**Background**

A firm that rents equipment to small metal fabricators needs a six-axis arc-welding robot with a tilt-and-turn table. Hirers weld brackets, frames and pipe flanges in short batches. Many are new to robots, and the units are moved often and get hard use. The control cabinet and the welding source are supplied separately. About 400 sets a year are needed.

**Goals**

- Carry 6 kg on the tool flange, centred up to 100 mm ahead of it and 50 mm off its axis.
- Reach 1,416 mm from the waist axis to the wrist centre.
- Turn at least 150° either way at the waist. Waist, shoulder and elbow reach 150°/s.
- Bring the wire tip back within ±0.1 mm.
- Turn work up to 700 mm across through a full circle and tilt it 80° either way. Work and fixture weigh up to 150 kg, centred up to 200 mm above the table and 150 mm off its middle.
- Weld at 350 A, with no welding current through bearings or gears.
- Survive a full-speed run into the end of travel at waist, shoulder or elbow. The unit works again the same day, with hand tools.
- Keep all joint positions through a month without supply.
- Include a fixture for the first job, a 70 mm tube on a 124 mm flange. It must hold the work if the air fails.

**Constraints**

- The table's face is no higher than 700 mm, for loading by hand.
- The whole set weighs no more than 520 kg, without cabinet and source.
- The arm stands on existing floor plates with four M16 anchors on a 300 mm square.
- Tool flange to ISO 9409-1-40-4-M6; 15 kg wire spools S300 to EN ISO 544.
- Supply is 220 V three-phase, and air at 6 bar.
- It works indoors at 0 to 40 °C, among spatter and grinding dust.

## Design

**What the brief asks of the joints**

1. **The worst pose is straight out.** The shoulder then holds the payload about 1.46 m away, and the arm's own weight. I estimate 475 N m, to be confirmed by weighing. At the wrist, 6 kg × 9.81 × 0.216 m makes 12.7 N m about the bend axis. At the table, 150 kg × 9.81 × 0.262 m makes 386 N m about the tilt axis.

2. **Link lengths.** The shoulder stands 170 mm ahead of the waist axis, the upper arm is 580, the elbow rises 185 and the forearm is 640. Reach is 170 + 580 + √(185² + 640²) = 1,416 mm.

**Where the torch cable goes**

3. **Outside the wrist.** A hollow wrist would guide the cable better, but a hirer who burns a cable would have to thread a new one through it. Outside, it runs from feeder to torch in the open, and the wrist stays small and closed. The penalty is that programs must keep J4 and J6 together within half a turn.

4. **The feeder rides on the elbow and the spool on the turret.** This keeps the torch cable short and the spool's weight off the arm.

**Links and drives**

5. **A one-sided upper arm without a balancer.** A fork would enclose the elbow, where the J3 motor and feeder need room. A balancer isn't needed: the shoulder motor gives 7.2 N m × 101 × 0.8 = 581 N m.

6. **Aluminium A356-T6 from the shoulder outward, iron below.** The upper arm weighs about 12 kg. In iron it would weigh 32 and add 20 × 0.24 × 9.81 = 47 N m, nearly half of the 106 in hand. Base and turret don't load the shoulder, so they are grey iron.

7. **Drives.** Cycloidal reducers take the shocks at J1 to J3 and on the table. Strain wave units fit the slim wrist.

| Axis | Motor | Ratio | Rated torque |
|---|---|---|---|
| J1 | 1.5 kW | 101.4 | 490 N m |
| J2 | 1.5 kW | 101 | 581 |
| J3 | 750 W | 105 | 167 |
| J4 | 200 W | 75 | 33 |
| J5 | 100 W | 75 | 16 |
| J6 | 100 W | 50 | 11 |
| Tilt, turn | 1.5 kW each | 153 | 784 |

   J3 holds about 14 kg m × 9.81 = 137 N m by my estimated masses. J5 holds about 14 with the wrist's own weight. J6 holds 6 × 9.81 × 0.05 = 2.9. The elbow's 167 N m reducer would be too small for the table.

8. **Joints held by friction.** At J1, J2, J3 and J5 a register centres the casting on the reducer's output and one diamond pin clocks it. The shoulder's six M12 hold 6 × 55 kN × 0.15 × 0.05 m = 2,475 N m, against a peak of 1,745. The forearm's neck, 84 mm outside and 70 inside, sees 14 MPa at the elbow's peak of 412 N m.

**Leads that twist**

9. **The waist leads run up the J1 axis.** A coaxial motor would block them, so the motor stands 103 mm aside and drives a hollow reducer through a 25:78 spur pair. Robot cable stands 360° of twist a metre. A range of 165° therefore needs 458 mm of free lead, more than the turret is tall. A mast on the turret makes it 480 mm, or 344°/m.

10. **The wrist leads run through the J4 axis** in a tube that turns with the forearm. It leaves them about 500 mm for 180°, which is right at the rating.

11. **Two ribbons cross J5 as a clock spring.** They lie in 3.75 turns, and ±130° asks 3.4 to 4.1. Two trunk leads pass shoulder and elbow in a corrugated conduit with slack loops.

**Crashes**

12. **The waist's stop is a post that bends.** A rigid stop would pass the blow to the castings. The post's 20 mm neck gives way at 355 × 20³ / 6 / 40 = 11.8 kN and takes an estimated 340 J in 23 mm. If the driver doesn't cut out at once, the motor's peak of 1,225 N m adds up to 190 J over that 9° of travel, so the trip time must be worked out. One set screw holds it. Shoulder and elbow meet urethane-covered steel bushes on single screws.

**The table**

13. **Held at both ends.** An arm on one side would hang table and work on the tilt reducer alone. A cradle of two cheeks and two box beams hangs between that reducer and a pillow block, which share the load. The cheeks stand 876 mm apart, round an 800 mm table.

14. **Tilt axis at 605 mm.** Upright, the table's edge passes 205 mm above the floor, and the sill is 95 high. The level face stands at 620.

15. **Current leaves at the hub.** Two 40 × 21 mm brushes run on its bare rim: 350 A / 16.8 cm² = 21 A/cm². A phenolic disc, sleeves and dowel bushes insulate it from the reducer. The wire touches only plastic, its insulating guide and the liner on its way to the feeder.

16. **The fixture's two swing clamps are closed by springs**, about 200 N each, and opened by air. The hose is coupled only for loading, so the table turns freely.

**Making, at 400 sets a year**

- Base, turret, links, covers and drive housings: sand cast with cores. They need draft and 3 mm of stock on machined faces, and the large ones need holes to hold them on the mill.
- Shafts, hubs, flanges and stop post: turned, with related fits in one chucking where possible.
- Waist gears: hobbed and hardened, with ground bores.
- Cradle and frame: laser-cut plate and sawn box section, welded. The seats of both reducers, the tilt hub and the idle flange are faced 1 mm and bored after welding, when the steel has finished moving.
- Brackets and panels: laser-cut, bent where needed, tumbled and powder-coated.
- Bought: servos with brakes and absolute encoders, reducers, belts, bearings, seals, feeder, torch, collision mount, connectors, brushes, clamps, valve and the air hose's pull-off coupler.

**Assembly and service**

1. Fit the J1 reducer with its wheel, the mast, the J1 motor and the J2 drive to the turret. Push the J1 motor toward the wheel until the teeth touch, set it back 0.14 mm by a dial gauge and tighten it. Set the turret on the base, screw it from below and fit the cable tube. Add the conduit bracket and the spool with its holder.
2. Bolt on the upper arm, then the elbow with its J3 and J4 drives.
3. Build the wrist in the forearm's fork.
4. Fit the conduit, pull in the harness and grip it untwisted, with J1 and J4 at zero. Slide the forearm over it and plug in at the wrist.
5. Close the covers. Add feeder and torch.
6. Apart from the arm, weld and machine frame and cradle. Fit drives, insulation, hub, brushes, table and fixture.
7. Anchor both machines and calibrate the wire tip.

For service, grease ports open outward, and each encoder cell sits under its own cover outside the power terminals.

**Check against the brief**

- Payload 6 kg: met on rated torque; J5 is closest, at about 14 of 16 N m. The shoulder's load is to be confirmed by weighing.
- Reach: met, 1,416 mm.
- Waist range: met, ±165°.
- 150°/s: to be tested. Waist and shoulder motors then run at about 2,530 rpm, above their rated 1,990. At full stretch the shoulder then asks 475 × 2.62 / 0.8 = 1,556 W of its 1,500, so the motor's short-time curve must be checked first.
- ±0.1 mm: to be tested. At full stretch the wire tip is about 1.94 m from the waist axis. With the J1 motor held by a close pilot, the spur pair's 0.2 mm of play, on the wheel's 78 mm radius, would let it swing 0.2 / 78 / 32.5 × 1,940 = 0.15 mm, or ±0.08. That would leave the other joints too little. The pilot's bore is therefore 0.7 mm wider, and the motor is set at assembly, 0.1 / (2 × tan 20°) = 0.14 mm back from where the teeth touch; half the play leaves ±0.04. The reducer's own lost motion comes on top, 0.56 mm for each arc minute, and must be settled with its maker before release.
- Work size, turn and tilt: met, 800 mm table, ±360° and ±90°.
- 150 kg: torque met, 386 of 784 N m; the turn reducer's bearings are to be tested with the table on edge.
- 350 A, insulated: met by layout; brush heating to be tested.
- Crash and same-day repair: missed with the arm folded far back, where the feeder can strike the J1 motor before a stop is met; elsewhere to be tested, once the forces on the shoulder's and elbow's buffers are worked out. J4 to J6 have no hard stops and rely on the controller.
- A month without supply: to be tested. One lithium cell serves the arm's six encoders and another the table's two.
- Fixture without air: met, 2 × 200 N by the clamps' rating on work that weighs 11 N.
- Table height: met, 620 mm.
- Mass: about 460 kg by estimate, to be weighed.
- Frequent moves: not shown; the model has no lifting eyes, and both machines need them.
- Anchors, tool flange, spool, supply and air: met, with 18 mm holes on a 300 mm square, four M6 on 40 mm, a 50 mm spindle, 220 V servos, and 370 N of air against the clamps' 260 N springs.
- Temperature and dust: to be tested; joints and covers are sealed, but the brushes and the 4 mm insulating disc lie open to conductive dust and need a shroud.

Weak spots still open: the wrist leads have no margin in twist and also bend tightly in the rear cover, to about four times their diameter where moving cable wants 7.5 or more. They need a longer tube, and a lead hole further from the J4 axis under a larger cover; then the first harness needs a cycle test.

Two hazards I don't accept. With the arm folded far back, the feeder can reach the J1 motor and its leads, and the controller must bar that zone. A runaway joint ignores that bar, so the elbow's buffer must end the fold sooner; the angle has to be worked out, and costs some reach to the rear. Nothing senses an air hose left on. The turning table could tear it off under pressure, so each set comes with a pull-off coupler for the hose's end, which parts and shuts itself. Whether it also parts when pulled from the side is to be tested.

The model that follows still has the elbow buffer in its old place, and its parts don't include the pull-off coupler, which is ordered and packed separately. I won't release the set until that is put right, the wrist leads have their room, the lifting eyes and the brushes' shroud are added, and the coupler has passed its test.

design.py (build123d, millimetres) builds the pieces and their assembly, and ends with product, the parts list, where each made piece names the folder of its shop programs. Its other words: bodies: what moves as one, the first standing still; joins: how the copies of a body hold; joints: a tree, each at 0 in the pose drawn; after: joints that move first; holds_by: the pair that keeps a setting, or hand, or load; couples: gears, screws, belts and cables; cables: drawn only; order: each copy with the way it comes from, and how far; show: about six seconds of the product at work; stands: false if it is held, hung or bolted down; mounted: what a wall, door or bench holds; yearly: how many are made in a year; spec: the ratings, loads, sizes and flows of such a product; drives: what moves each axis; tools: tool points with their payload. Part 1 of 7:

FILE: design.py
"""Six-axis arc-welding robot, 6 kg and 1,416 mm, with its tilt-and-turn table."""
import math
from bisect import bisect
from collections import namedtuple
from functools import cache
from itertools import accumulate

from build123d import *


# Each link has its own frame: x forward, y to the robot's left, z up, with the origin on its joint.

# ---- Axes
ROBOT_PLACE = (119, 1219)  # waist axis, from the middle of the table
SHOULDER_X, SHOULDER_Z = 170, 480
UPPER_ARM = 580
ELBOW_RISE = 185  # J3 to the J4 line
FOREARM = 640
FLANGE_X = 110  # wrist centre to the tool flange
TILT_Z = 605
POSE = {"J1": -10.6, "J2": 20, "J3": -20, "J4": 0, "J5": 90, "J6": -16, "tilt": 0, "turn": 19}
RANGE = {"J1": (-165, 165), "J2": (-75, 135), "J3": (-120, 83), "J4": (-180, 180), "J5": (-130, 130), "J6": (-360, 360), "tilt": (-90, 90), "turn": (-360, 360)}

# ---- Shop sizes
STOCK = 3  # on machined faces of castings
SKIM = 1  # is faced off a plate after welding, where a hub or a reducer bears on it
DRAFT, ROOF_DRAFT = 1.5, 1.1
FIT = 0.04  # comes off a spigot or pilot
SEAT = 0.01  # goes onto a bearing's seat on a shaft (k5)
ACETAL_PRESS = 0.16  # interference where acetal is pressed into, or onto, another piece, and must stay tight in the cold
LEAD = 0.5  # lead-in chamfer
# Edges that hands meet: large plates are chamfered and small ones tumbled; where a casting's machined face runs out into its skin, the edge is broken by hand before painting.
EDGE_BREAK = 0.4
GAP = 0.3  # between the moving parts of a bought unit
GASKET_T, GASKET_GAP = 1.5, 1.25  # rubber as cut, and squeezed
FOAM_T, FOAM_GAP = 3, 2  # closed-cell foam, likewise
PITCH = {3: 0.5, 4: 0.7, 5: 0.8, 6: 1, 8: 1.25, 10: 1.5, 12: 1.75, 16: 2}
TAP_DRILL = {3: 2.5, 4: 3.3, 5: 4.2, 6: 5, 8: 6.8, 10: 8.5, 12: 10.2, 16: 14}
CLEAR = {3: 3.4, 4: 4.5, 5: 5.5, 6: 6.6, 8: 9, 10: 11, 12: 13.5, 16: 18}
CAP_HEAD = {3: (5.5, 2.5), 4: (7, 3), 5: (8.5, 4), 6: (10, 5), 8: (13, 6), 10: (16, 8), 12: (18, 10), 16: (24, 14)}  # ISO 4762: head, key
HEXAGON = {10: (16, 6.4), 12: (18, 10.8), 16: (24, 10)}  # ISO 4032 nut and ISO 4017 head: across flats, height

# Machined features. Each lies on a plane whose normal points out of the metal, toward the tool.
Flat = namedtuple("Flat", "what plane length width stock", defaults=[2 * STOCK])
Bore = namedtuple("Bore", "what plane d depth cored fit", defaults=[0, False])
Pocket = namedtuple("Pocket", "what plane span r0 r1 depth")
Undercut = namedtuple("Undercut", "what plane d rim width")
Slit = namedtuple("Slit", "what plane start end width depth")
Holes = namedtuple("Holes", "what plane points d depth kind fine", defaults=["drill", 0])  # drill, tap, tap through, port, ream, spot; fine: the pitch, if not coarse
PORT_THREAD = 11  # a port is tapped so deep, and its tap drill runs on as the way for air or grease
TAPER_PLUG_D, TAPER_PLUG_PITCH, TAPER_PLUG_L, TAPER_PLUG_S, TAPER_PLUG_SOCKET = 10, 1, 8, 5, 4  # DIN 906, with sealant; a grease nipple takes its place for the change
TAPER_PLUG_PROUD = 1.5  # where its taper binds in a parallel thread
PORT_ROOM = 13  # from a port's axis to its motor: a socket goes on the nipple, and so does a grease gun's 15 mm coupler
ZERO_MARK = (3, 4)  # two such holes stand in line when an axis is at zero
BoltCircle = namedtuple("BoltCircle", "pcd count screw")
Turned = namedtuple("Turned", "outside inside blends", defaults=[{}])  # steps (diameter, up to z) from z = 0; blends: the radius at a corner (r, z)


def facing(way, x=0, y=0, z=0):
    """The plane through a point whose normal is +X, -X, +Y, -Y, +Z or -Z."""
    normal = [(way[1] == axis) * int(way[0] + "1") for axis in "XYZ"]
    return Plane((x, y, z), x_dir=(0, 1, 0) if way[1] == "X" else (1, 0, 0), z_dir=normal)


def polar(r, angle):
    return r * math.cos(math.radians(angle)), r * math.sin(math.radians(angle))


def radial(r, angle, z):
    """The plane that looks away from the z axis, at radius r."""
    return Plane(Rot(0, 0, angle) * facing("+X", r, 0, z).location)


def ring(bolts):
    """The places on a bolt circle, half a step off the x axis."""
    return [polar(bolts.pcd / 2, 360 * (k + 0.5) / bolts.count) for k in range(bolts.count)]


def corners(length, width, x=0, y=0):
    return [(x + i * length / 2, y + j * width / 2) for i, j in ((1, 1), (-1, 1), (-1, -1), (1, -1))]


def tapped(what, plane, bolts, depth, kind="tap"):
    return Holes(what, plane, ring(bolts), bolts.screw, depth, kind)


def cleared(what, plane, bolts, depth):
    return Holes(what, plane, ring(bolts), CLEAR[bolts.screw], depth)


CENTRE = [(0, 0)]


def reamed(what, plane, points, dowel, through=0):
    """Holes for dowels (diameter, length) that stand half in each piece."""
    return Holes(what, plane, points, dowel[0], through or dowel[1] / 2 + 0.5, "ream")


def grease_ports(plane, depth, points=CENTRE):
    return Holes("grease ports", plane, points, TAPER_PLUG_D, depth, "port", TAPER_PLUG_PITCH)


def zero_mark(plane):
    return Holes("zero mark", plane, CENTRE, *ZERO_MARK)


# ---- Bought drives, in catalogue sizes. Their z runs from the output toward the motor's tail
Servo = namedtuple("Servo", "name frame length flange pilot pilot_h bolts shaft shaft_l key plug grams")
SERVO_130 = Servo("AC servo motor 220 V 1.5 kW 7.2 N m 8.3 A, 130 frame", 130, 187, 12, 110, 6, BoltCircle(145, 4, 8), 22, 55, 6, 30, 7800)
SERVO_80 = Servo("AC servo motor 220 V 750 W 2.4 N m 4.2 A, 80 frame", 80, 175, 8, 70, 3, BoltCircle(90, 4, 6), 19, 35, 6, 12, 3400)
SERVO_60 = Servo("AC servo motor 220 V 200 W 0.64 N m 1.6 A, 60 frame", 60, 118, 7, 50, 3, BoltCircle(70, 4, 5), 14, 30, 5, 8, 1400)
SERVO_40 = Servo("AC servo motor 220 V 100 W 0.32 N m 1.1 A, 40 frame", 40, 102, 5, 30, 2.5, BoltCircle(46, 4, 4), 8, 25, 3, 7, 650)
POWER_PLUG, ENCODER_PLUG, ENCODER_CAP = 0.5, 0.9, 0.8  # shares of a motor's length
Reducer = namedtuple("Reducer", "name ratio od pilot output length flange case_bolts output_bolts bore grams")
CYCLO_50C = Reducer("cycloidal reducer, hollow, size 50, 32.5 to 1, 490 N m", 32.5, 222, 186, 160, 80, (23, 48), BoltCircle(204, 12, 8), BoltCircle(125, 6, 12), 62, 14600)
CYCLO_80N = Reducer("cycloidal reducer, compact, size 80, 101 to 1, 784 N m", 101, 189, 160, 140, 74, (26, 50), BoltCircle(175, 16, 8), BoltCircle(100, 6, 12), 36, 9300)
CYCLO_20 = Reducer("cycloidal reducer size 20, 105 to 1, 167 N m", 105, 145, 124, 105, 65, (22, 42), BoltCircle(135, 12, 6), BoltCircle(75, 6, 10), 36, 4700)
CYCLO_80 = Reducer("cycloidal reducer size 80, 153 to 1, 784 N m", 153, 222, 190, 170, 84, (30, 55), BoltCircle(206, 12, 8), BoltCircle(148, 6, 8), 36, 13100)
WAVE_25 = Reducer("strain wave reducer, hollow unit 25 with input flange, 50 to 1, 39 N m", 50, 115, 90, 76, 48.5, (12, 21), BoltCircle(102, 12, 4), BoltCircle(57, 12, 4), 35, 1900)
WAVE_17 = Reducer("strain wave reducer, unit 17 with input shaft, 50 to 1, 16 N m", 50, 79, 63, 48, 34, (27, 34), BoltCircle(71, 6, 4), BoltCircle(27, 6, 4), 10, 680)
WAVE_17F = Reducer("strain wave reducer, flat unit 17 for a motor shaft, 50 to 1, 16 N m", 50, 80, 56, 44, 27, (3, 17), BoltCircle(71, 6, 4), BoltCircle(18, 8, 3), 16, 520)
REGISTER = 3  # depth of the recess that centres a link on an output
# The register centres each cast link on its output, one diamond pin clocks it, and the screws' friction carries the torque
OUTPUT_DOWELS, DOWEL_ANGLE = {CYCLO_50C: (10, 24), CYCLO_80N: (10, 24), CYCLO_20: (8, 20), WAVE_17: (4, 12)}, 60
DIAMOND_LAND, DIAMOND_WIDTH = 0.2, 0.8  # shares of the pin's diameter: each of the two lands, and the head across its relief
PIN_PLAY = 0.025  # comes off a diamond pin: its shank slips into a reamed hole, is turned until the relief points right, and is bonded with retaining compound
GEAR_HUB, GEAR_SEAL = 35, (35, 52, 7)  # the input gear's hub and its lip seal, DIN 3760
GEAR_SCREW, GEAR_WEB = (6, 20), 8  # draws the input gear onto the motor's shaft
WAVE_SCREW, WAVE_WEB, WAVE_GAP = (3, 8), 2, 1  # draws the J6 wave generator onto the end of its motor's shaft; its running gap to the output
O_RING, O_GROOVE, O_RING_BACK = 2.5, (2, 3.4), 14  # cord; groove depth and width; from the reducer's back
SLEEVE_BORE, SLEEVE_LIP, SLEEVE_FLANGE, WHEEL_BOLTS = 50, (70, 9), (88, 6), BoltCircle(75, 6, 5)  # the hollow reducer's input
WAVE_BORE, WAVE_FLANGE, WAVE_BOLTS = 29, (56, 6), BoltCircle(46, 6, 3)  # the J4 reducer's input
WAVE_STUB = 22  # the J5 reducer's input shaft
BELT_PITCH, BELT_WIDTH, BELT_BACK, BELT_LAND, BELT_TOOTH = 3, 9, 0.8, 0.38, 1.15  # HTD 3M
Pulley = namedtuple("Pulley", "teeth bore hub key set_screw flanged")  # only the motors' pulleys have flanges
PULLEY_HUB, PULLEY_FLANGE, PULLEY_FACE = 7.5, 1.2, 10.3
J4_PULLEYS, J4_BELT_TEETH = (Pulley(40, 14, 28, 5, 4, True), Pulley(60, 35, 48, 0, 4, False)), 92
J5_PULLEYS, J5_BELT_TEETH = (Pulley(24, 8, 19, 3, 3, True), Pulley(36, 10, 22, 3, 3, False)), 130
BUFFER, BUFFER_SCREW, BUFFER_THREAD = (28, 36), (12, 55), 22  # hard stops: a urethane-covered steel bush, clamped by its screw
MAIN_BUFFER, MAIN_BUFFER_SCREW = (44, 26), (16, 50)  # those of the shoulder: short, with 6 mm of urethane on a 32 mm core
TILT_BUFFER, TILT_BUFFER_SCREW = (36, 22), (12, 40)  # its core is tapped
PLUG_SCREW, PLUG_PITCH, PLUG_LENGTH, PLUG_RING, PLUG_ROOM = 12, 1.5, 12, (15.5, 1.5), 20  # grease plugs DIN 908 on copper rings DIN 7603
WASHER = {4: (4.3, 9, 0.8), 8: (8.4, 16, 1.6), 10: (10.5, 20, 2), 12: (13, 24, 2.5), 16: (17, 30, 3)}  # ISO 7089
EARTH_SCREW, EARTH_LUG = 5, 1.7  # each earth wire has its own screw, on bare metal
Gland = namedtuple("Gland", "d thread across top leads")  # cable glands, pitch 1.5; leads: x, y, diameter
GLAND, POWER_GLAND = Gland(12, 7, 15, 21, [(0, 0, 7.2)]), Gland(16, 8, 20, 25, [(0, 0, 9.2)])
SUPPLY_GLAND = Gland(32, 13, 36, 32, [(5.6, 0, 14), (-5.6, 5.3, 8), (-5.6, -4.6, 9)])
GLAND_PITCH, GLAND_HOLE = 1.5, 12.2
# Heavy rectangular connectors, EN 175301-801. Each is of another size, so that no plug fits the wrong one.
Socket = namedtuple("Socket", "length pins leads")  # over the flange; columns and rows; the holes of its cable clamp, if it has one
ARM_POWER, ARM_SIGNAL = Socket(140, (14, 3), [(-5, -4.6, 9), (5, -4.6, 9), (0, 6.6, 12)]), Socket(93, (7, 6), [(-3.6, -4, 6), (3.6, -4, 6), (0, 4.2, 10)])
TABLE_POWER, TABLE_SIGNAL = Socket(113, (6, 3), []), Socket(80, (4, 6), [])
SOCKET_WIDTH, SOCKET_FLANGE, SOCKET_BACK, SOCKET_CLAMP = 43, 4, 20, 60  # the insert's back and the clamp's end lie so far behind the flange
Grommet = namedtuple("Grommet", "hole bore collar")
BATTERY_GROMMET = Grommet(8, 5, 11)
Grip = namedtuple("Grip", "hole length collar leads squeeze", defaults=[0.2])  # a split rubber insert, which its hole squeezes, so much a side, onto the leads: x, y, diameter
# The encoders' cell sits on the outside of each connector panel, under its own cover, away from the 220 V terminals.
BOARD, BOARD_HOLES, BOARD_POST, BOARD_LEAD_HOLE = (44, 76, 1.6), corners(36, 68), 8, (-8, 26)
BOARD_PLUGS, CELL_X, CELL_HOLES = [(-17, y) for y in (-14, 0, 14)], 12, [(6, 23.25), (-6, -23.25)]  # AA holder
BATTERY_COVER, BATTERY_POST = (50, 82, 32), 20
Panel = namedtuple("Panel", "size screw screws sockets board")
PANEL_T = 6
AIR_THREAD, AIR_TUBE = 6, 6  # push-in fittings


def belt_span(pulleys, teeth):
    """The distance between two pulleys that an endless belt of so many teeth gives."""
    a, b = (p.teeth * BELT_PITCH / (2 * math.pi) for p in pulleys)
    free = teeth * BELT_PITCH - math.pi * (a + b)
    return (free + math.sqrt(free ** 2 - 8 * (a - b) ** 2)) / 4


def nest(reducer, rim, output):
    """The bores and threads that take a cycloidal reducer: rim is the housing's face, output how far the output stands out of it."""
    seat = rim.offset(output - reducer.flange[1])
    return [Bore("room for the reducer flange", rim, reducer.od + 3, reducer.flange[1] - output, reducer.pilot - 2 * STOCK),
            Bore("reducer pilot", seat, reducer.pilot, reducer.length + 2 - reducer.flange[1], reducer.pilot - 2 * STOCK, True),
            tapped("reducer screws", seat, reducer.case_bolts, 2 * reducer.case_bolts.screw)]


def motor_seat(servo, face, cored):
    """Pilot, seal seat and threads for a motor that drives a reducer's input gear."""
    return [Bore("motor pilot", face, servo.pilot, servo.pilot_h + 1, cored, True),
            Bore("seal seat", face.offset(-servo.pilot_h - 1), GEAR_SEAL[1], GEAR_SEAL[2], cored, True),
            tapped("motor screws", face, servo.bolts, servo.bolts.screw + 4)]


def output_dowel(reducer, plane, through=0):
    return reamed("output dowel", plane, [polar(reducer.output_bolts.pcd / 2, DOWEL_ANGLE)], OUTPUT_DOWELS[reducer], through)


def socket_screws(socket):
    return corners(socket.length - 10, 32)


def socket_window(socket):
    return socket.length - 28, 35


def board_seat(panel):
    """The battery board lies across its panel."""
    return facing("+Z", *panel.board, PANEL_T).rotated((0, 0, 90))


def panel_cuts(panel):
    return [*[Holes("socket screws", facing("+Z", *place, PANEL_T), socket_screws(socket), 4, PANEL_T, "tap through") for socket, place in panel.sockets],
            Holes("board posts", board_seat(panel), BOARD_HOLES, 3, PANEL_T, "tap through")]


SHAFT_HOLE = 42  # cored, for an input gear

# ---- Base
BASE_SQUARE, BASE_BACK, BASE_FOOT, BASE_PAD = 340, 240, 20, 75
ANCHORS, JACKS, ANCHOR_SEAT = 300, 240, 34
BASE_WALL, BASE_NECK, BASE_DECK, BASE_CEILING = 7, 129, 170, 146
BOX_WIDTH, BOX_TOP, BOX_WINDOW, BOX_MID = 220, 150, (164, 102), 76
BASE_PANEL, PANEL_EARTH = Panel((200, 132), 5, corners(184, 114), [(ARM_POWER, (0, -30)), (ARM_SIGNAL, (-46, 27))], (46, 27)), (10, -2)
WAIST_STOP_X, BOX_ROOF, BASE_EARTH = -154, 14, (-48, 0)
# The waist's hard stop is a post of tough steel that bends, and is then renewed. It yields at 12 to 19 kN on its lever, so the castings see no more,
# and takes the 340 J of arm, payload and rotor at full speed in 23 mm, or 9 degrees of the waist
STOP_SOCKET, STOP_BOSS, STOP_NECK, STOP_ROOT, STOP_LEVER = (40, 44), 88, 20, (2, 4), 40  # socket: bore and depth; root: height of the collar, and radius
STOP_SLEEVE, STOP_SET_SCREW = (34, 26), (8, 20)  # a urethane sleeve cushions a touch at jogging speed
STOP_COLLAR = STOP_SOCKET[1] + STOP_ROOT[0]
STOP_POST = Turned([(STOP_SOCKET[0] - FIT, STOP_SOCKET[1]), (STOP_SOCKET[0] + 4, STOP_COLLAR), (STOP_NECK, STOP_SOCKET[1] + 64)], [], {(STOP_NECK / 2, STOP_COLLAR): STOP_ROOT[1]})
TUBE, TUBE_BOLTS = Turned([(72, 5), (45 - FIT, 146)], [(38, 146)]), BoltCircle(60, 4, 4)
TUBE_SEAL = (45, 62, 8)
TUBE_BUSH = Turned([(44, 2), (TUBE.inside[0][0] + ACETAL_PRESS, 24)], [(33, 24)])  # one in each end of the tube keeps the twisting leads off the steel
DECK_RING, PAD_RING = 80, 111  # bores of the O-rings that keep the waist's grease in, under the reducer and under the motor
J1_OUTPUT = BASE_DECK - REGISTER
BASE_UNDER, BASE_TOP, BASE_REAR = facing("-Z"), facing("+Z", z=BASE_DECK), facing("-X", -BASE_BACK, 0, BOX_MID)
BASE_INSIDE, WAIST_STOP = facing("-Z", z=BASE_CEILING), facing("+Z", WAIST_STOP_X, 0, BASE_DECK)
BASE_JIG = [Holes("drains, which also hold the casting down", BASE_TOP.offset(STOCK), ring(BoltCircle(196, 4, 6)), CLEAR[6], BASE_DECK - BASE_CEILING + 3 * STOCK),
            Holes("jacking screws", facing("+Z", z=BASE_FOOT + 2), corners(JACKS, ANCHORS), 10, BASE_FOOT + 2 + STOCK, "tap through")]
BASE_CUTS = [
    Flat("floor face", facing("-Z", (BASE_SQUARE / 2 - BASE_BACK) / 2), BASE_SQUARE / 2 + BASE_BACK + 20, BASE_SQUARE + 10, STOCK),
    Bore("seat of the screw heads", BASE_INSIDE.offset(STOCK), 152, STOCK, 36),
    Bore("cable tube pilot", BASE_INSIDE, TUBE_SEAL[0], J1_OUTPUT - BASE_CEILING + 1, 36, True),
    Bore("groove of the tube ring", BASE_INSIDE, TUBE_SEAL[0] + 2 * O_GROOVE[0], O_GROOVE[1], 36),
    tapped("cable tube screws", BASE_INSIDE, TUBE_BOLTS, 8),
    Holes("earth screw", BASE_INSIDE, [BASE_EARTH], EARTH_SCREW, 10, "tap"),
    Holes("anchor holes", BASE_UNDER, corners(ANCHORS, ANCHORS), CLEAR[16], BASE_FOOT + 2),
    Flat("deck", BASE_TOP, 2 * BASE_NECK + 6, 2 * BASE_NECK + 6),
    Bore("J1 output register", BASE_TOP, CYCLO_50C.output, REGISTER, 36, True),
    Bore("groove of the deck ring", BASE_TOP.offset(-REGISTER), DECK_RING + 2 * O_RING, O_GROOVE[0], 36),
    cleared("J1 output screws", BASE_TOP.offset(-REGISTER), CYCLO_50C.output_bolts, J1_OUTPUT - BASE_CEILING),
    output_dowel(CYCLO_50C, BASE_TOP.offset(-REGISTER)),
    *[Bore("anchor seat", facing("+Z", x, y, BASE_FOOT + 2), ANCHOR_SEAT, 2, CLEAR[16]) for x, y in corners(ANCHORS, ANCHORS)],
    Bore("stop seat", WAIST_STOP.offset(STOCK), STOP_BOSS + 4, STOCK),
    Bore("socket of the stop post", WAIST_STOP, STOP_SOCKET[0], STOP_SOCKET[1] + 1, 0, True),
    Flat("panel face", BASE_REAR, BOX_WIDTH + 10, BOX_TOP + 10),
    Holes("panel screws", BASE_REAR, BASE_PANEL.screws, BASE_PANEL.screw, 10, "tap")]
DRAIN_X, DRAIN_Z = 33, 157  # the waist's grease leaves at its lowest point, inside the deck ring, and runs out through the deck
WAIST_DRAIN = grease_ports(facing("+X", BASE_NECK + 1, 0, DRAIN_Z), BASE_NECK + 4.5 - DRAIN_X)
STOP_SET_HOLE = Holes("set screw of the stop post", facing("+Y", WAIST_STOP_X, STOP_BOSS / 2 + 0.5, BASE_DECK - 11), CENTRE, STOP_SET_SCREW[0], (STOP_BOSS - STOP_SOCKET[0]) / 2 + 2, "tap through")
BASE_PORTS = [STOP_SET_HOLE, WAIST_DRAIN, Holes("way to the drain", facing("+Z", DRAIN_X, 0, J1_OUTPUT - O_GROOVE[0]), CENTRE, 6, J1_OUTPUT - O_GROOVE[0] - DRAIN_Z),
              zero_mark(facing("-Y", 0, -BASE_NECK - 0.5, BASE_DECK - 6))]
TUBE_CUTS = [cleared("screws", facing("-Z"), TUBE_BOLTS, TUBE.outside[0][1])]
PANEL_CUTS = [*panel_cuts(BASE_PANEL), Holes("earth screw", facing("+Z", z=PANEL_T), [PANEL_EARTH], EARTH_SCREW, PANEL_T, "tap through")]

# ---- Turret but for the shoulder's rim
TURRET_FOOT, TURRET_R, TURRET_CHAMBER, TURRET_CROWN = BASE_DECK + 2, 125, (170, 276), 292
# The leads lie loose on the J1 axis, from below the waist tube to a split rubber insert in the top of a mast on the turret, and take the waist's turn over that length
TWIST_START, TWIST_LENGTH = BASE_CEILING - 8, 480
MAST_D, MAST_WALL, MAST_Z = 56, 3, 298  # precision steel tube; the height of its seat
MAST_PILOT, MAST_SPIGOT, MAST_PLAY = 54, 8, 0.3
MAST_FLANGE, MAST_FLANGE_T, MAST_SCREW, MAST_SCREWS = (64, 100), 5, (5, 14), corners(40, 84)
MAST_PAD, MAST_PAD_TOP = (88, 20), MAST_Z + STOCK + 1  # cast between the motor's lobe and the upright: length and height
WAIST_LEADS = [(-7.5, 6, 9), (-0.5, 11, 6), (6.5, 7, 9), (11, -0.5, 6), (-6.5, -5.5, 12), (5.5, -7.5, 10)]  # x, y, diameter: power and encoder of J1, of J2, and of the elbow
HARNESS_GRIP = Grip(MAST_D - 2 * MAST_WALL, 14, MAST_D, WAIST_LEADS, 0.8)
GRIP_TOP, MAST_BOTTOM = TWIST_START + TWIST_LENGTH + HARNESS_GRIP.length, MAST_Z - MAST_SPIGOT
MAST_LENGTH = GRIP_TOP - MAST_BOTTOM
MAST = Turned([(MAST_PILOT - MAST_PLAY, MAST_SPIGOT + MAST_FLANGE_T), (MAST_D, MAST_LENGTH)], [(HARNESS_GRIP.hole, MAST_LENGTH)])
ARCH_R, ARCHES = 50, [(184, 135), (166, 135), (26, 180), (4, 180), (-42, 180), (-24, 180)]  # above the grip each lead stands still on the turret, in an arch: its bearing and its sweep
MODULE, WHEEL_TEETH, PINION_TEETH, BACKLASH = 2, 78, 25, 0.1
J1_MOTOR_X, J1_MOTOR_Z, LOBE_UNDER = -MODULE * (WHEEL_TEETH + PINION_TEETH) / 2, 306, 238
J1_MOTOR_ROOM = 0.7  # in the bore for its pilot: the motor is pushed in until the teeth touch, and set back 0.14, which leaves half their play
WHEEL_Z = J1_OUTPUT + CYCLO_50C.length + 1 + SLEEVE_FLANGE[1]
WHEEL = Turned([(MODULE * (WHEEL_TEETH + 2), 14)], [(CYCLO_50C.bore, 14)])
PINION, PINION_FACE, PINION_SCREW_Z = Turned([(MODULE * (PINION_TEETH + 2), 16), (40, 34)], [(SERVO_130.shaft, 34)]), 16, 26
WHEEL_CUTS = [cleared("screws", facing("+Z", z=WHEEL.outside[0][1]), WHEEL_BOLTS, WHEEL.outside[0][1])]
PINION_CUTS = [Holes("set screw", facing("+X", PINION.outside[1][0] / 2, 0, PINION_SCREW_Z), CENTRE, 5, 8, "tap through")]
KEY_RISE = 0.4  # of its width, how far a key stands out of its shaft (DIN 6885)
WING_X, WING_WIDTH, WING_Y, WING_T = -126, 88, (-124, 140), 20
WAIST_LUG, WAIST_LUG_Z = (172, 40, 56), BASE_DECK + sum(STOP_ROOT) + STOP_LEVER  # reach, width, height; its underside. It stands on the thick ring above the skirt
SHOULDER_R, SHOULDER_RIM, J2_OUTPUT, J2_MOTOR_Y = 110, -114, -119, -22
UPRIGHT = [(226, -10, 112, -84, 76, 3, 0), (286, 30, 150, -100, 56, 3.5, 0), (330, 44, 198, -105, 26, 4, 0), (390, 56, 248, -106, 7, 4.5, 0), (470, 72, 268, -106, 2, 4.5, 0)]
UPRIGHT_POCKET = (116, 339, 84, 72, -88)  # x, z, width, height, floor
SHOULDER_STOPS = [polar(140, -105), polar(140, -135)]
CONDUIT_FOOT, CONDUIT_SCREWS = (-160, -96), [(-13, 28), (13, 28)]
SPOOL_FOOT, SPOOL_TURN, SPOOL_SCREWS = (-130, 132), 30, [(-22, -29), (22, -29)]
TURRET_UNDER, TURRET_PAD = facing("-Z", z=TURRET_FOOT), facing("+Z", J1_MOTOR_X, 0, J1_MOTOR_Z)
SHOULDER_FACE, J2_MOTOR = facing("-Y", SHOULDER_X, SHOULDER_RIM, SHOULDER_Z), facing("+Y", SHOULDER_X, J2_MOTOR_Y, SHOULDER_Z)
CONDUIT_SEAT, SPOOL_SEAT = facing("+Z", *CONDUIT_FOOT, J1_MOTOR_Z).rotated((0, 0, -90)), facing("+Z", *SPOOL_FOOT, J1_MOTOR_Z).rotated((0, 0, SPOOL_TURN))
MAST_SEAT = facing("+Z", z=MAST_Z)
MAST_SEAT_FACE = Flat("seat of the mast", MAST_SEAT, MAST_FLANGE[0] + 2, MAST_FLANGE[1] + 4, STOCK)
GREASE_SEAT, GREASE_HOLES = facing("+Z", z=TURRET_CROWN - 4), [(-6, -66), (-6, 66)]
TURRET_JIG = [Holes("grease plugs", GREASE_SEAT.offset(4), GREASE_HOLES, PLUG_SCREW, TURRET_CROWN - TURRET_CHAMBER[1], "tap through", PLUG_PITCH),
              Holes("spool bracket", SPOOL_SEAT.offset(2 * STOCK), SPOOL_SCREWS, 8, WING_T + 4 * STOCK, "tap through")]
TURRET_CUTS = [
    Holes("seats of the grease plugs", GREASE_SEAT.offset(4), GREASE_HOLES, PLUG_ROOM, 4, "spot"),
    Flat("skirt", TURRET_UNDER, 2 * TURRET_R + 24, 2 * TURRET_R + 10),
    *nest(CYCLO_50C, TURRET_UNDER, TURRET_FOOT - J1_OUTPUT),
    Bore("tube seal seat", facing("-Z", z=TURRET_CHAMBER[1]), TUBE_SEAL[1], TUBE_SEAL[2], MAST_PILOT - 2 * STOCK, True),
    MAST_SEAT_FACE,
    Bore("mast pilot", MAST_SEAT, MAST_PILOT, MAST_Z + 1 - TURRET_CHAMBER[1] - TUBE_SEAL[2], MAST_PILOT - 2 * STOCK, True),
    Holes("mast screws", MAST_SEAT, MAST_SCREWS, MAST_SCREW[0], 11, "tap"),
    Flat("motor pad", facing("+Z", J1_MOTOR_X, sum(WING_Y) / 2, J1_MOTOR_Z), SERVO_130.frame + 16, WING_Y[1] - WING_Y[0] + 10),
    Bore("groove of the pad ring", TURRET_PAD, PAD_RING + 2 * O_RING, O_GROOVE[0], SERVO_130.pilot - 2 * STOCK),
    Bore("room for the J1 motor pilot", TURRET_PAD.offset(-O_GROOVE[0]), SERVO_130.pilot + J1_MOTOR_ROOM, SERVO_130.pilot_h + 1 - O_GROOVE[0], SERVO_130.pilot - 2 * STOCK),
    tapped("J1 motor screws", TURRET_PAD, SERVO_130.bolts, 14),
    Holes("conduit bracket", CONDUIT_SEAT, CONDUIT_SCREWS, 6, 11, "tap"),
    Flat("shoulder rim", facing("-Y", SHOULDER_X - 14, SHOULDER_RIM, SHOULDER_Z - 22), 262, 282),
    *nest(CYCLO_80N, SHOULDER_FACE, SHOULDER_RIM - J2_OUTPUT),
    Holes("shoulder stops", SHOULDER_FACE, SHOULDER_STOPS, MAIN_BUFFER_SCREW[0], 30, "tap"),
    Bore("J2 motor seat", J2_MOTOR.offset(STOCK), 176, STOCK, SHAFT_HOLE),
    *motor_seat(SERVO_130, J2_MOTOR, SHAFT_HOLE)]
J2_PORTS = grease_ports(J2_MOTOR, J2_MOTOR_Y - J2_OUTPUT - CYCLO_80N.length - 1, [(0, way * (SERVO_130.frame / 2 + PORT_ROOM)) for way in (-1, 1)])  # above and below the motor
TURRET_PORTS = [J2_PORTS, zero_mark(facing("-Y", 0, -TURRET_R, TURRET_FOOT + 8)), zero_mark(facing("+X", SHOULDER_X + SHOULDER_R + 0.5, SHOULDER_RIM + 6, SHOULDER_Z))]
BRACKET_T, BRACKET_R = 6, 8
CONDUIT_D, FITTING, FITTING_HOLE = 36, (44, 30), 32.5  # corrugated conduit and its M32 end fittings
FITTING_THREAD, FITTING_BORE, FITTING_NUT = (32, 13), 27, (39, 6)
TRUNK_ASIDE = 6  # the elbow's two leads lie so far to either side in the conduit; an insert in each fitting grips them, and shuts the conduit against dust
TRUNK_GRIP = Grip(FITTING_BORE, 20, 30, [(TRUNK_ASIDE, 0, WAIST_LEADS[4][2]), (-TRUNK_ASIDE, 0, WAIST_LEADS[5][2])], 1)
CONDUIT_BRACKET = (52, 42, 132, 48, 104)  # width, foot, height; heights of the conduit and of the supply lines
SPOOL_BRACKET, SPOOL_AXIS = (80, 43, 30), (-35, 156)  # width, foot, radius round the spindle; the spindle's place
LINER_BRACKET, LINER_PLACE, LINER_SCREWS = (30, 211, 87), (182, 50), [(0, 160), (0, 196)]  # width, foot, height; its heel on the spool bracket's wall
SPOOL, SPOOL_CORE, SPOOL_BORE, SPOOL_WIRE, SPOOL_GAP = (300, 100), 200, 52, 252, 22  # S300 spool, EN ISO 544: its bore may be 50.5 to 53
SPINDLE_D, DRIVE_PIN, DRIVE_PIN_PLACE = 50, 10, [polar(44.5, 22.5)]
LINER_SEAT = facing("-Y", z=SPOOL_GAP + SPOOL[1] / 2)
WIRE_GUIDE = (16, 16, 24)  # thread, its length, and the liner's mouth. The wire is live back to the spool, and touches no metal of the robot
SPOOL_BRACKET_CUTS = [Holes("liner bracket screws", facing("-Y"), [(LINER_PLACE[0] - v, LINER_PLACE[1]) for _, v in LINER_SCREWS], 6, BRACKET_T, "tap through")]

# ---- Upper arm: rows of (along, rear, front, outer face, inner face, fullness, parting)
ARM_PARTING, ARM_INNER, ARM_WALL = -146, -130, 8
ARM = [(s, -w, w, y, ARM_INNER, (4, 5.5), ARM_PARTING) for s, w, y in
       [(-105, 105, -206), (22, 103, -198), (80, 90, -211), (150, 72, -222), (260, 61, -222), (400, 58, -215), (490, 70, -194), (556, 89, -179), (672, 92, -170)]]
ARM_ENDS = dict(start=(105, "z"), end=(92, "z"))
ARM_HOLLOW = (78, 522)
J3_OUTPUT = -111
ARM_HUBS = [(0, CYCLO_80N, J2_OUTPUT, 100, 22, 1), (UPPER_ARM, CYCLO_20, J3_OUTPUT, 88, 20, -1)]  # place, reducer, output face, boss radius, wall, way to the other hub
ARM_CLIPS, CLIP_X = (180, 280), -72  # conduit clips on the rear
ARM_LUG = (566, 94, 22)
STOP_WING_ANGLE = 50  # two wings with radial faces meet the shoulder's buffers squarely, a degree past the range
STOP_WING = [polar(r, 90 - STOP_WING_ANGLE) for r in (94, 156)] + [(108, 116), (56, 160), (56, 80)]
ARM_CUTS = [cut for z, reducer, y, r, wall, _ in ARM_HUBS for cut in (
    Bore("hub face", facing("+Y", 0, y + REGISTER + 2 * STOCK, z), 2 * r + 6, 2 * STOCK),
    Bore("output register", facing("+Y", 0, y + REGISTER, z), reducer.output, REGISTER, 0, True),
    Bore("seat of the screw heads", facing("-Y", 0, y - wall - STOCK, z), reducer.output_bolts.pcd + 26, STOCK),
    cleared("output screws", facing("-Y", 0, y - wall, z), reducer.output_bolts, wall),
    output_dowel(reducer, facing("+Y", 0, y, z)),
    Holes("way to the grease plug", facing("-Y", 0, y - wall, z), CENTRE, PLUG_ROOM, wall))]
TOOLING_PLUG, ARM_PLUGS = (9, 6), [(136, -220.5), (236, -222), (380, -216), (456, -202)]  # hole and length; place along the arm, and y of the outer wall
ARM_JIG = [Holes("tooling holes", facing("+Y", y=ARM_INNER + 2), [(0, -z) for z, _ in ARM_PLUGS], TOOLING_PLUG[0], 98)]
CLIP_SEATS = [facing("-X", CLIP_X, ARM_PARTING, z) for z in ARM_CLIPS]
ARM_CUTS += [Holes("clip screw", seat, CENTRE, 6, 24, "tap through") for seat in CLIP_SEATS] + [zero_mark(facing("+X", ARM_HUBS[0][3] + 0.5, J2_OUTPUT - 3))]

# ---- Elbow housing
ELBOW_R, ELBOW_RIM, J3_MOTOR_Y, J3_PAD_R = 92, -106, 5, 63
ELBOW_BACK, ELBOW_FRONT, ELBOW_TOP = -70, 130, 281
ELBOW = [(x, -h, h, y0, y1, n, 0) for x, h, y0, y1, n in [(-64, 67, -104, 61, 5), (0, 67, -104, 61, 5), (56, 67, -104, 62, 4.5), (96, 65, -82, 63, 3), (ELBOW_FRONT + 2 * STOCK, 64, -64, 64, 2)]]
ELBOW_ROOM = [(x, -h, h, y0, y1, n, 0) for x, h, y0, y1, n in [(-58, 60, -98, 54, 6), (0, 60, -98, 54, 6), (56, 60, -97, 55, 5), (80, 58, -84, 55, 3.5), (100, 50, -56, 50, 2.2)]]
ELBOW_NECK = [(-70, 56), (78, 36), (114, 74), (104, 140), (-60, 140)]
REAR_FLANGE, REAR_MID, REAR_WALL = (170, 146, 12), -21, 12
JUNCTION, JUNCTION_PLACE, JUNCTION_T, JUNCTION_WALL = (90, 90, 73), (5, 208), 1.5, 2  # a length of square tube, welded all round to its floor
JUNCTION_LENGTH = JUNCTION[2] - 2 * JUNCTION_T - FOAM_GAP
JUNCTION_POSTS, JUNCTION_HOLE, JUNCTION_INLET, JUNCTION_OUTLET, JUNCTION_EARTH = corners(70, 70), (0, 20), 48, (10, 22), (-10, -31)
JUNCTION_CUTS = [Bore("conduit hole", facing("-X", -JUNCTION[0] / 2, 0, JUNCTION_INLET - JUNCTION_T), FITTING_HOLE, JUNCTION_WALL + 1),
                 Holes("gland hole", facing("+X", JUNCTION[0] / 2, JUNCTION_OUTLET[0], JUNCTION_OUTLET[1] - JUNCTION_T), CENTRE, GLAND_HOLE, JUNCTION_WALL + 1)]
FEEDER_RIBS, RIB_WIDTH, RIB_SCREWS_Y = (-30, 46), 24, (-88, -18)
ELBOW_STOPS = [polar(122, 39), polar(122, 104)]
J4_MOTOR_Y = -belt_span(J4_PULLEYS, J4_BELT_TEETH)
J4_PLATE, J4_PLATE_SCREWS, J4_WINDOW = (62, 114, 5), corners(18, 98), (66, 80)
J4_BEARING, J4_FLOAT = (35, 47, 7), 1.5  # 6807. The reducer alone locates the roll shaft: this bearing's outer ring slides, against a wave washer
J4_OUTPUT = ELBOW_FRONT + WAVE_25.flange[1]
J4_INPUT = J4_OUTPUT - WAVE_25.length - WAVE_FLANGE[1]
J4_PULLEY_X = ELBOW_BACK - 9
J4_SHAFT_END = J4_PULLEY_X - 20
J4_SPACER = (38, 1.2, ELBOW_BACK - J4_PULLEY_X)  # tube between the bearing and the pulley
J4_SHAFT = Turned([(J4_BEARING[0] + SEAT, ELBOW_BACK + J4_BEARING[2] - J4_SHAFT_END), (38, J4_INPUT - 5 - J4_SHAFT_END), (62, J4_INPUT + REGISTER - J4_SHAFT_END)],
                  [(WAVE_BORE, J4_INPUT - J4_SHAFT_END), (WAVE_FLANGE[0], J4_INPUT + REGISTER - J4_SHAFT_END)])
SHAFT_GUARD, GUARD_BOSS = (44, 1.5, 146), (54, 24)  # a fixed tube keeps the leads off the roll shaft; the boss that holds it, from the rear face
LEAD_HOLE, J3_LEAD_HOLE, GROMMET = (-2, -47), (10, -102), Grip(18, 10, 24, [(3.5, 0, 7), (-4, 0, 5)], 0.8)
GROMMET_SINK = 3
LEAD_GRIP, WRIST_POWER, WRIST_SIGNAL, LEAD_PITCH = (22, 10), 6.5, 5, 8  # split rubber inserts hold the four wrist leads at both ends of their twisting length
# The wrist leads are robot cable rated for 360 degrees of twist a metre either way, and are gripped untwisted with J4 at zero
# The lead tube turns with the forearm. Its rear end runs in an acetal bush that stands still, on a plate behind the pulley; the leads touch only the bush's rounded throat
LEAD_TUBE, LEAD_THROAT = (25, 1.5, 510), 21
LEAD_TUBE_PROUD = 235  # from the root flange into the hollow forearm, with the front grip in its end
LEAD_TUBE_ENDS = Turned([(LEAD_TUBE[0], LEAD_TUBE[2])], [(LEAD_TUBE[0] - 2 * LEAD_TUBE[1], LEAD_TUBE[2])])
BUSH_PLATE, BUSH_PLATE_T, BUSH_HOLE = [(-22, -22), (0, -22), (24, -33), (41, -33), (41, 33), (24, 33), (0, 22), (-22, 22)], 4, 32
BUSH_POST, BUSH_POSTS = (5, 8, 35, 8), [(34, -26), (34, 26)]  # thread, across flats, length, stud
BUSH_PLATE_FACE = facing("+Z", z=BUSH_PLATE_T)
BUSH_PLATE_HOLES, BUSH_PLATE_BORE = Holes("posts", BUSH_PLATE_FACE, BUSH_POSTS, CLEAR[BUSH_POST[0]], BUSH_PLATE_T), Bore("seat of the bush", BUSH_PLATE_FACE, BUSH_HOLE, BUSH_PLATE_T + LEAD, BUSH_HOLE - 2, True)
LEAD_BUSH = Turned([(BUSH_HOLE + ACETAL_PRESS, 8), (38, 13)], [(LEAD_TUBE[0] + 0.3, 7.5), (LEAD_THROAT, 13)], {(LEAD_THROAT / 2, 13): 4})
COVER_DEPTH, COVER_WALL, COVER_FLANGE, COVER_CORNER, COVER_SCREWS = 80, 5, 8, 27, corners(150, 126)
ELBOW_FACE, J3_MOTOR = facing("-Y", y=ELBOW_RIM), facing("+Y", y=J3_MOTOR_Y)
J4_FACE, ELBOW_REAR = facing("+X", ELBOW_FRONT, 0, ELBOW_RISE), facing("-X", ELBOW_BACK, 0, ELBOW_RISE)
REAR_SEAT, J4_MOTOR = facing("-X", ELBOW_BACK, REAR_MID, ELBOW_RISE), facing("-X", ELBOW_BACK, J4_MOTOR_Y, ELBOW_RISE)
JUNCTION_SEAT = facing("-Y", JUNCTION_PLACE[0], ELBOW_RIM, JUNCTION_PLACE[1])
FEEDER_SEAT, RIB_SCREWS = facing("+Z", z=ELBOW_TOP), [(x, y) for x in FEEDER_RIBS for y in RIB_SCREWS_Y]
STRIP, STRIP_SCREWS = (62, 28, 18), [(-26, -12), (26, -12)]  # terminal strip in the junction box: a block for power and one for signals, with a channel between
ELBOW_JIG = [Holes("tooling holes", facing("+Y", y=4), [(-54, -104), (80, -104)], 9, 4 - ELBOW_RIM)]

ELBOW_CUTS = [
    Flat("rim and junction pad", facing("-Y", 10, ELBOW_RIM, 95), 220, 390),
    *nest(CYCLO_20, ELBOW_FACE, ELBOW_RIM - J3_OUTPUT),
    Holes("elbow stops", ELBOW_FACE, ELBOW_STOPS, BUFFER_SCREW[0], BUFFER_THREAD, "tap"),
    Holes("upper posts of the junction box", JUNCTION_SEAT, JUNCTION_POSTS[:2], 4, 9, "tap"),
    Holes("lower posts of the junction box", JUNCTION_SEAT, JUNCTION_POSTS[2:], 4, 10, "tap through"),
    Holes("terminal strip", JUNCTION_SEAT, STRIP_SCREWS, 3, 12, "tap through"),
    Holes("earth screw", JUNCTION_SEAT, [JUNCTION_EARTH], EARTH_SCREW, 10, "tap through"),
    Holes("way for the leads", JUNCTION_SEAT, [JUNCTION_HOLE], 24, 42),
    Flat("J3 motor pad", J3_MOTOR, 2 * J3_PAD_R + 8, 2 * J3_PAD_R + 8),
    *motor_seat(SERVO_80, J3_MOTOR, SHAFT_HOLE),
    Holes("way for the J3 leads", J3_MOTOR, [J3_LEAD_HOLE], GROMMET.hole, 16),
    Holes("grommet seat", J3_MOTOR, [J3_LEAD_HOLE], GROMMET.collar + 2, GROMMET_SINK, "spot"),
    Flat("J4 face", J4_FACE, 134, 134),
    Bore("J4 reducer pilot", J4_FACE, WAVE_25.pilot, 32, WAVE_25.pilot - 2 * STOCK, True),
    tapped("J4 reducer screws", J4_FACE, WAVE_25.case_bolts, 9),
    Flat("cover face", REAR_SEAT, REAR_FLANGE[0] + 10, REAR_FLANGE[1] + 10),
    Bore("J4 bearing seat", ELBOW_REAR, J4_BEARING[1] + FIT / 2, J4_BEARING[2] + J4_FLOAT, 36, True),
    Bore("seat of the shaft guard", ELBOW_REAR.offset(-J4_BEARING[2] - J4_FLOAT), SHAFT_GUARD[0] + 0.1, GUARD_BOSS[1] - J4_BEARING[2] - J4_FLOAT + 1, 36),
    Holes("way for the wrist leads", ELBOW_REAR, [LEAD_HOLE], LEAD_GRIP[0], REAR_WALL + 1),
    Holes("posts of the bush plate", ELBOW_REAR, BUSH_POSTS, BUSH_POST[0], REAR_WALL + 1, "tap through"),
    Holes("motor plate screws", J4_MOTOR, J4_PLATE_SCREWS, 4, REAR_WALL + 1, "tap through"),
    Holes("cover screws", REAR_SEAT, COVER_SCREWS, 5, REAR_WALL + 1, "tap"),
    Flat("feeder pads", facing("+Z", sum(FEEDER_RIBS) / 2, ELBOW_RIM / 2, ELBOW_TOP), 110, 120),
    Holes("feeder plate screws", FEEDER_SEAT, RIB_SCREWS, 6, 12, "tap")]
J3_PORTS = grease_ports(J3_MOTOR, J3_MOTOR_Y - J3_OUTPUT - CYCLO_20.length - 1, [(way * (SERVO_80.frame / 2 + PORT_ROOM), 0) for way in (-1, 1)])  # behind and in front of the motor
ELBOW_PORTS = [J3_PORTS, zero_mark(facing("+Y", ELBOW_FRONT - 6, ELBOW[-1][4], ELBOW_RISE))]
COVER_CUTS = [Flat("joint face", facing("-Z"), REAR_FLANGE[0] + 10, REAR_FLANGE[1] + 10, STOCK),
              Holes("screws", facing("-Z"), COVER_SCREWS, CLEAR[5], COVER_FLANGE + 2),
              Holes("seats of the screw heads", facing("+Z", z=COVER_FLANGE + 2), COVER_SCREWS, 10, 2, "spot")]

# ---- Wire feeder and its plate
FEEDER, FEEDER_PLACE, FEEDER_BEVEL, FEEDER_SPLIT, FEEDER_FOOT = (280, 186, 222), (-40, -41), 30, 13, 6
FEEDER_PLATE, FEEDER_SCREWS = (324, 186, 12), corners(302, 96, 0, -27)
FEEDER_OUTLET = (57, 128)  # torch socket, from the middle of the feeder's underside
SUPPLY = [(14, -40, 60), (8, -18, 60), (9, -29, 40)]  # welding cable, gas hose and control cable: diameter, and place on the feeder's rear
SUPPLY_BRACKET, SUPPLY_BRACKET_X = (128, 52), -190  # under the plate's rear edge; it takes the pull of the three lines
SUPPLY_SCREWS, SUPPLY_HOLE = [(48, -14), (48, 14)], (-36, 0)
SUPPLY_SEAT = facing("-Z", SUPPLY_BRACKET_X, SUPPLY[2][1])
FEEDER_PLATE_CUTS = [Holes("supply bracket screws", SUPPLY_SEAT, SUPPLY_SCREWS, 6, FEEDER_PLATE[2], "tap through"),
                     Holes("rib screws", facing("+Z", -FEEDER_PLACE[0], -FEEDER_PLACE[1], FEEDER_PLATE[2]), RIB_SCREWS, CLEAR[6], FEEDER_PLATE[2]),
                     Holes("counterbores", facing("+Z", -FEEDER_PLACE[0], -FEEDER_PLACE[1], FEEDER_PLATE[2]), RIB_SCREWS, 11, 6.5, "spot"),
                     Holes("feeder screws", facing("+Z", z=FEEDER_PLATE[2]), FEEDER_SCREWS, 6, FEEDER_PLATE[2], "tap through")]

# ---- Forearm but for the cheeks
FOREARM_ROOT, ROOT_D, ROOT_T, ROOT_BORE = 165, 134, 10, 70
ROOT_SCREWS = [polar(60, side + step) for side in (90, 270) for step in (-24, 0, 24)]  # above and below, where a straight driver passes the cheeks
ROOT_FLANGE = Turned([(ROOT_D, FOREARM_ROOT - J4_OUTPUT + REGISTER), (ROOT_BORE - FIT, FOREARM_ROOT - J4_OUTPUT + 2 * REGISTER)], [(WAVE_25.output, REGISTER), (LEAD_TUBE[0] + 0.1, FOREARM_ROOT - J4_OUTPUT + 2 * REGISTER)])
ROOT_FLANGE_TOP = facing("+Z", z=ROOT_FLANGE.outside[1][1])
ROOT_FLANGE_CUTS = [cleared("J4 output screws", ROOT_FLANGE_TOP, WAVE_25.output_bolts, ROOT_FLANGE.outside[1][1]),
                    Holes("counterbores", ROOT_FLANGE_TOP, ring(WAVE_25.output_bolts), 8, 7, "spot"),
                    Holes("forearm screws", ROOT_FLANGE_TOP.offset(-REGISTER), ROOT_SCREWS, 6, ROOT_FLANGE.outside[0][1], "tap through")]
ROOT_FLANGE_MARK = zero_mark(facing("+X", ROOT_D / 2, 0, ROOT_FLANGE.outside[0][1] / 2))
NECK = [(x, -w, w, -h, h, n, 0) for x, w, h, n in [(170, 42, 42, 2), (300, 42, 42, 2), (380, 47, 43, 2.3), (436, 68, 43, 3.2), (490, 82, 43, 4.5)]]
NECK_ROOM = [(x, -w, w, -h, h, n, 0) for x, w, h, n in [(186, 35, 35, 2), (300, 35, 35, 2), (380, 40, 36, 2.3), (444, 57, 36, 3.5), (537, 59, 41, 6)]]
WRIST_R, TAIL_R, CHEEK_SPAN = 55, 46, 170  # the cheeks' round ends, and the distance between them
CHEEK_IN, CHEEK_OUT, CHEEK_RIM, THROAT = 60, 87, 13.5, 545
J5_FLOOR, IDLE_FLOOR = 67, 75
J5_MOTOR_X = FOREARM - belt_span(J5_PULLEYS, J5_BELT_TEETH)
J5_WINDOW, J5_WINDOW_X = (56, 46), -5
J5_PLATE, J5_PLATE_SCREWS = (88, 44, 5), corners(72, 12, J5_WINDOW_X)
J5_PULLEY_Y = 76
J5_BEARING, J5_FLOAT = (60, 78, 10), 1.5  # 6812. The reducer alone locates the wrist: this bearing's outer ring slides, against a wave washer
WRIST_SOCKET, WRIST_SOCKET_X, WRIST_SOCKET_SCREWS = (30, 44, 16), 550, [(0, -27), (0, 27)]  # under the idle cover: the harness, the J5 motor and the J6 ribbons are all plugged in here
SOCKET_COLUMN, SOCKET_ROWS = 14, (4.5, 12)  # its six rear plugs: their pitch, and their heights
# Two ribbons cross J5 in a loose spiral, which winds and unwinds between a drum on the wrist's hub and a case on the forearm
RIBBON, COIL, COIL_TURNS = (9, 1), (32, 70), 3.75  # width and thickness; drum and case; turns with J5 at zero. 640 mm have room for 3.2 to 4.9 turns, and J5 asks 3.4 to 4.1
COIL_CASE, COIL_LID, COIL_TAIL, COIL_SCREWS = (74, 16), 1.5, (-52, 24), [(-45, -10), (-45, 10)]
COIL_EXIT, RIBBON_SLIT = 110, 3  # the ribbons leave the case along its wall at this angle
COIL_MOUTH = facing("-Z")
CASE_SLIT = Slit("way for the ribbons", COIL_MOUTH.rotated((0, 0, COIL_EXIT)), *[((COIL[1] - RIBBON_SLIT) / 2, -y) for y in (0, 48)], RIBBON_SLIT, COIL_CASE[1] - COIL_LID)
COIL_CASE_CUTS = [Bore("room for the coil", COIL_MOUTH, COIL[1], COIL_CASE[1] - COIL_LID), CASE_SLIT, Holes("screws", COIL_MOUTH, COIL_SCREWS, CLEAR[4], COIL_CASE[1])]
CHEEK_PAD = [(WRIST_R - 6, -16), (WRIST_R - 0.2, -16), (WRIST_R + 0.4, 0), (WRIST_R, 10), (WRIST_R - 6, 10)]  # a low pad on the front of each cheek, with draft from the parting
CHEEK_HOLES = [Holes("cheek hole", Plane(Pos(FOREARM, y, 0) * Rot(0, 12, 0) * facing("+X", WRIST_R + 2).location), CENTRE, 4, 8) for y in (-68, 68)]
J5_OUTPUT = J5_FLOOR - WAVE_17.flange[0]
CAP_SCREWS = [(WRIST_R - 7, 0), (0, WRIST_R - 7), (-CHEEK_SPAN + 30, TAIL_R - 5), (-CHEEK_SPAN - TAIL_R + 7, 0), (-CHEEK_SPAN + 30, 5 - TAIL_R), (0, 7 - WRIST_R)]
CAP_OUTSIDE, CAP_INSIDE, CAP_SEAT = [(0, 0.5), (3.5, 0.7), (9, 7), (13, 16), (15, 28)], [(0, CHEEK_RIM), (7, 19), (10.5, 27)], 4  # (height, inset)
J4_SHAFT_CUTS = [cleared("input screws", facing("+Z", z=J4_INPUT - J4_SHAFT_END), WAVE_BOLTS, 5)]
ROOT_FACE = facing("-X", FOREARM_ROOT)
DRIVE_SIDE, IDLE_SIDE = facing("+Y", FOREARM, CHEEK_OUT), facing("-Y", FOREARM, -CHEEK_OUT)
J5_SEAT, IDLE_SEAT, J5_MOTOR = facing("+Y", FOREARM, J5_FLOOR), facing("-Y", FOREARM, -IDLE_FLOOR), facing("+Y", J5_MOTOR_X, J5_FLOOR)
WRIST_SOCKET_SEAT = facing("-Y", WRIST_SOCKET_X, -IDLE_FLOOR)
TOOLING_PLUGS = [(240, 35.5), (320, 36), (400, 45.5)]  # x, and y of the inner end
FOREARM_JIG = [Holes("tooling holes", facing("+Y", y=60), [(x, 0) for x, _ in TOOLING_PLUGS], TOOLING_PLUG[0], 120)]
FOREARM_CUTS = [
    *[cut for side, floor in ((DRIVE_SIDE, J5_FLOOR), (IDLE_SIDE, IDLE_FLOOR)) for cut in (
        Flat("cover face", side.shift_origin(side.origin - Vector(CHEEK_SPAN / 2, 0, 0)), CHEEK_SPAN + 2 * WRIST_R + 10, 2 * WRIST_R + 6),
        Pocket("side room", side, CHEEK_SPAN, WRIST_R - CHEEK_RIM, TAIL_R - CHEEK_RIM, CHEEK_OUT - floor),
        Holes("cover screws", side, CAP_SCREWS, 4, 8, "tap"))],
    Bore("J5 reducer pilot", J5_SEAT, WAVE_17.pilot, J5_FLOOR - CHEEK_IN + 1, 0, True),
    tapped("J5 reducer screws", J5_SEAT, WAVE_17.case_bolts, J5_FLOOR - CHEEK_IN, "tap through"),
    Holes("motor plate screws", J5_MOTOR, J5_PLATE_SCREWS, 4, 16, "tap through"),
    Bore("J5 bearing seat", IDLE_SEAT, J5_BEARING[1] + FIT / 2, J5_BEARING[2] + 1 + J5_FLOAT, 0, True),
    Bore("shoulder of the wave washer", IDLE_SEAT.offset(-J5_BEARING[2] - 1 - J5_FLOAT), 71, IDLE_FLOOR - CHEEK_IN - J5_BEARING[2] - J5_FLOAT),
    Holes("wrist socket screws", WRIST_SOCKET_SEAT, WRIST_SOCKET_SCREWS, 3, 7, "tap"),
    Holes("coil case screws", IDLE_SEAT, COIL_SCREWS, 4, 10, "tap"),
    Flat("root face", ROOT_FACE, ROOT_D + 6, ROOT_D + 6),
    Bore("root register", ROOT_FACE, ROOT_BORE, REGISTER + 2, ROOT_BORE - 2 * STOCK, True),
    Undercut("seat of the screw heads", ROOT_FACE.offset(-ROOT_T), 106, ROOT_D + 2, 8),
    Holes("root screws", ROOT_FACE, ROOT_SCREWS, CLEAR[6], ROOT_T)]
CAP_CUTS = [Flat("joint face", facing("-Z", -CHEEK_SPAN / 2), CHEEK_SPAN + 2 * WRIST_R + 10, 2 * WRIST_R + 6, STOCK),
            Holes("screws", facing("-Z"), CAP_SCREWS, CLEAR[4], 12),
            Holes("counterbores", facing("+Z", z=CAP_OUTSIDE[-1][0]), CAP_SCREWS, 8, CAP_OUTSIDE[-1][0] - CAP_SEAT, "spot")]

# ---- Wrist
BARREL, BARREL_ROOM, BARREL_WALL = 58, (-46, 30), 6  # half width; the room's ends
NOSE_D, NOSE_X, NOSE_BORE, NOSE_BLEND = 81, 77, 60, 8
HUB_BORE, HUB_SPIGOT, HUB_BOLTS = 38, 58, BoltCircle(49, 4, 4)
HUB_LENGTH = IDLE_FLOOR - 1 - BARREL + REGISTER
HUB = Turned([(HUB_SPIGOT - FIT, REGISTER + 1), (J5_BEARING[0] + SEAT, HUB_LENGTH), (65, HUB_LENGTH + 3)], [(HUB_BORE, HUB_LENGTH + 3)])
HUB_CUTS = [cleared("screws", facing("+Z", z=HUB_LENGTH + 3), HUB_BOLTS, HUB_LENGTH + 3), Holes("counterbores", facing("+Z", z=HUB_LENGTH + 3), ring(HUB_BOLTS), 8, 9, "spot")]
HUB_END, HUB_SOCKET, HUB_SOCKET_Z = HUB.outside[-1][1], (26, 16), 4  # the drum lines the hub, and holds the socket for the J6 motor's own leads, which don't move
DRUM_END = IDLE_FLOOR - BARREL + REGISTER + COIL_CASE[1] - COIL_LID - 0.5
COIL_DRUM = Turned([(HUB_BORE + 0.08, HUB_END), (COIL[1] - 1, HUB_END + 1.5), (COIL[0], DRUM_END)], [(HUB_SOCKET[0], DRUM_END)])
DRUM_SLIT = Slit("way for the ribbons", facing("+Z", z=DRUM_END), (17, 1), (8, -8), RIBBON_SLIT, RIBBON[0] + 1)
DRUM_LEAD = 15  # the spiral meets the drum so many degrees before the slit
BARREL_DRIVE, BARREL_IDLE, NOSE_FACE = facing("+Y", y=BARREL), facing("-Y", y=-BARREL), facing("+X", NOSE_X)
BARREL_WEB = facing("-Y", y=BARREL_ROOM[1] + 2)
WRIST_CUTS = [
    Flat("idle end", BARREL_IDLE, 2 * WRIST_R + 4, 2 * WRIST_R + 4),
    Bore("hub register", BARREL_IDLE, HUB_SPIGOT, REGISTER, HUB_BORE - 4, True),
    Bore("way for the leads", BARREL_IDLE.offset(-REGISTER), HUB_BORE, BARREL - REGISTER + BARREL_ROOM[0] + 1, HUB_BORE - 4),
    tapped("hub screws", BARREL_IDLE.offset(-REGISTER), HUB_BOLTS, BARREL - REGISTER + BARREL_ROOM[0] + 1, "tap through"),
    Bore("seat of the screw heads", BARREL_WEB.offset(STOCK), HUB_BORE - 1, STOCK),
    Flat("drive end", BARREL_DRIVE, 2 * WRIST_R + 4, 2 * WRIST_R + 4),
    Bore("room for the reducer", BARREL_DRIVE, WAVE_17.pilot + 3, BARREL - J5_OUTPUT - 2),
    Bore("J5 output register", facing("+Y", y=J5_OUTPUT + 2), WAVE_17.output, 2, 0, True),
    cleared("J5 output screws", facing("+Y", y=J5_OUTPUT), WAVE_17.output_bolts, J5_OUTPUT - BARREL_ROOM[1]),
    output_dowel(WAVE_17, facing("+Y", y=J5_OUTPUT), J5_OUTPUT - BARREL_ROOM[1]),
    Flat("nose", NOSE_FACE, NOSE_D + 6, NOSE_D + 6),
    Bore("adaptor pilot", NOSE_FACE, NOSE_BORE, 42, NOSE_BORE - 4, True),
    tapped("J6 reducer screws", NOSE_FACE, WAVE_17F.case_bolts, 9)]
WRIST_MARK = zero_mark(facing("+Y", NOSE_X - 5, NOSE_D / 2))
SCALE_RIVET, MARK_T = (2, 4), 0.5  # ISO 8746, one in each end of the angle scale
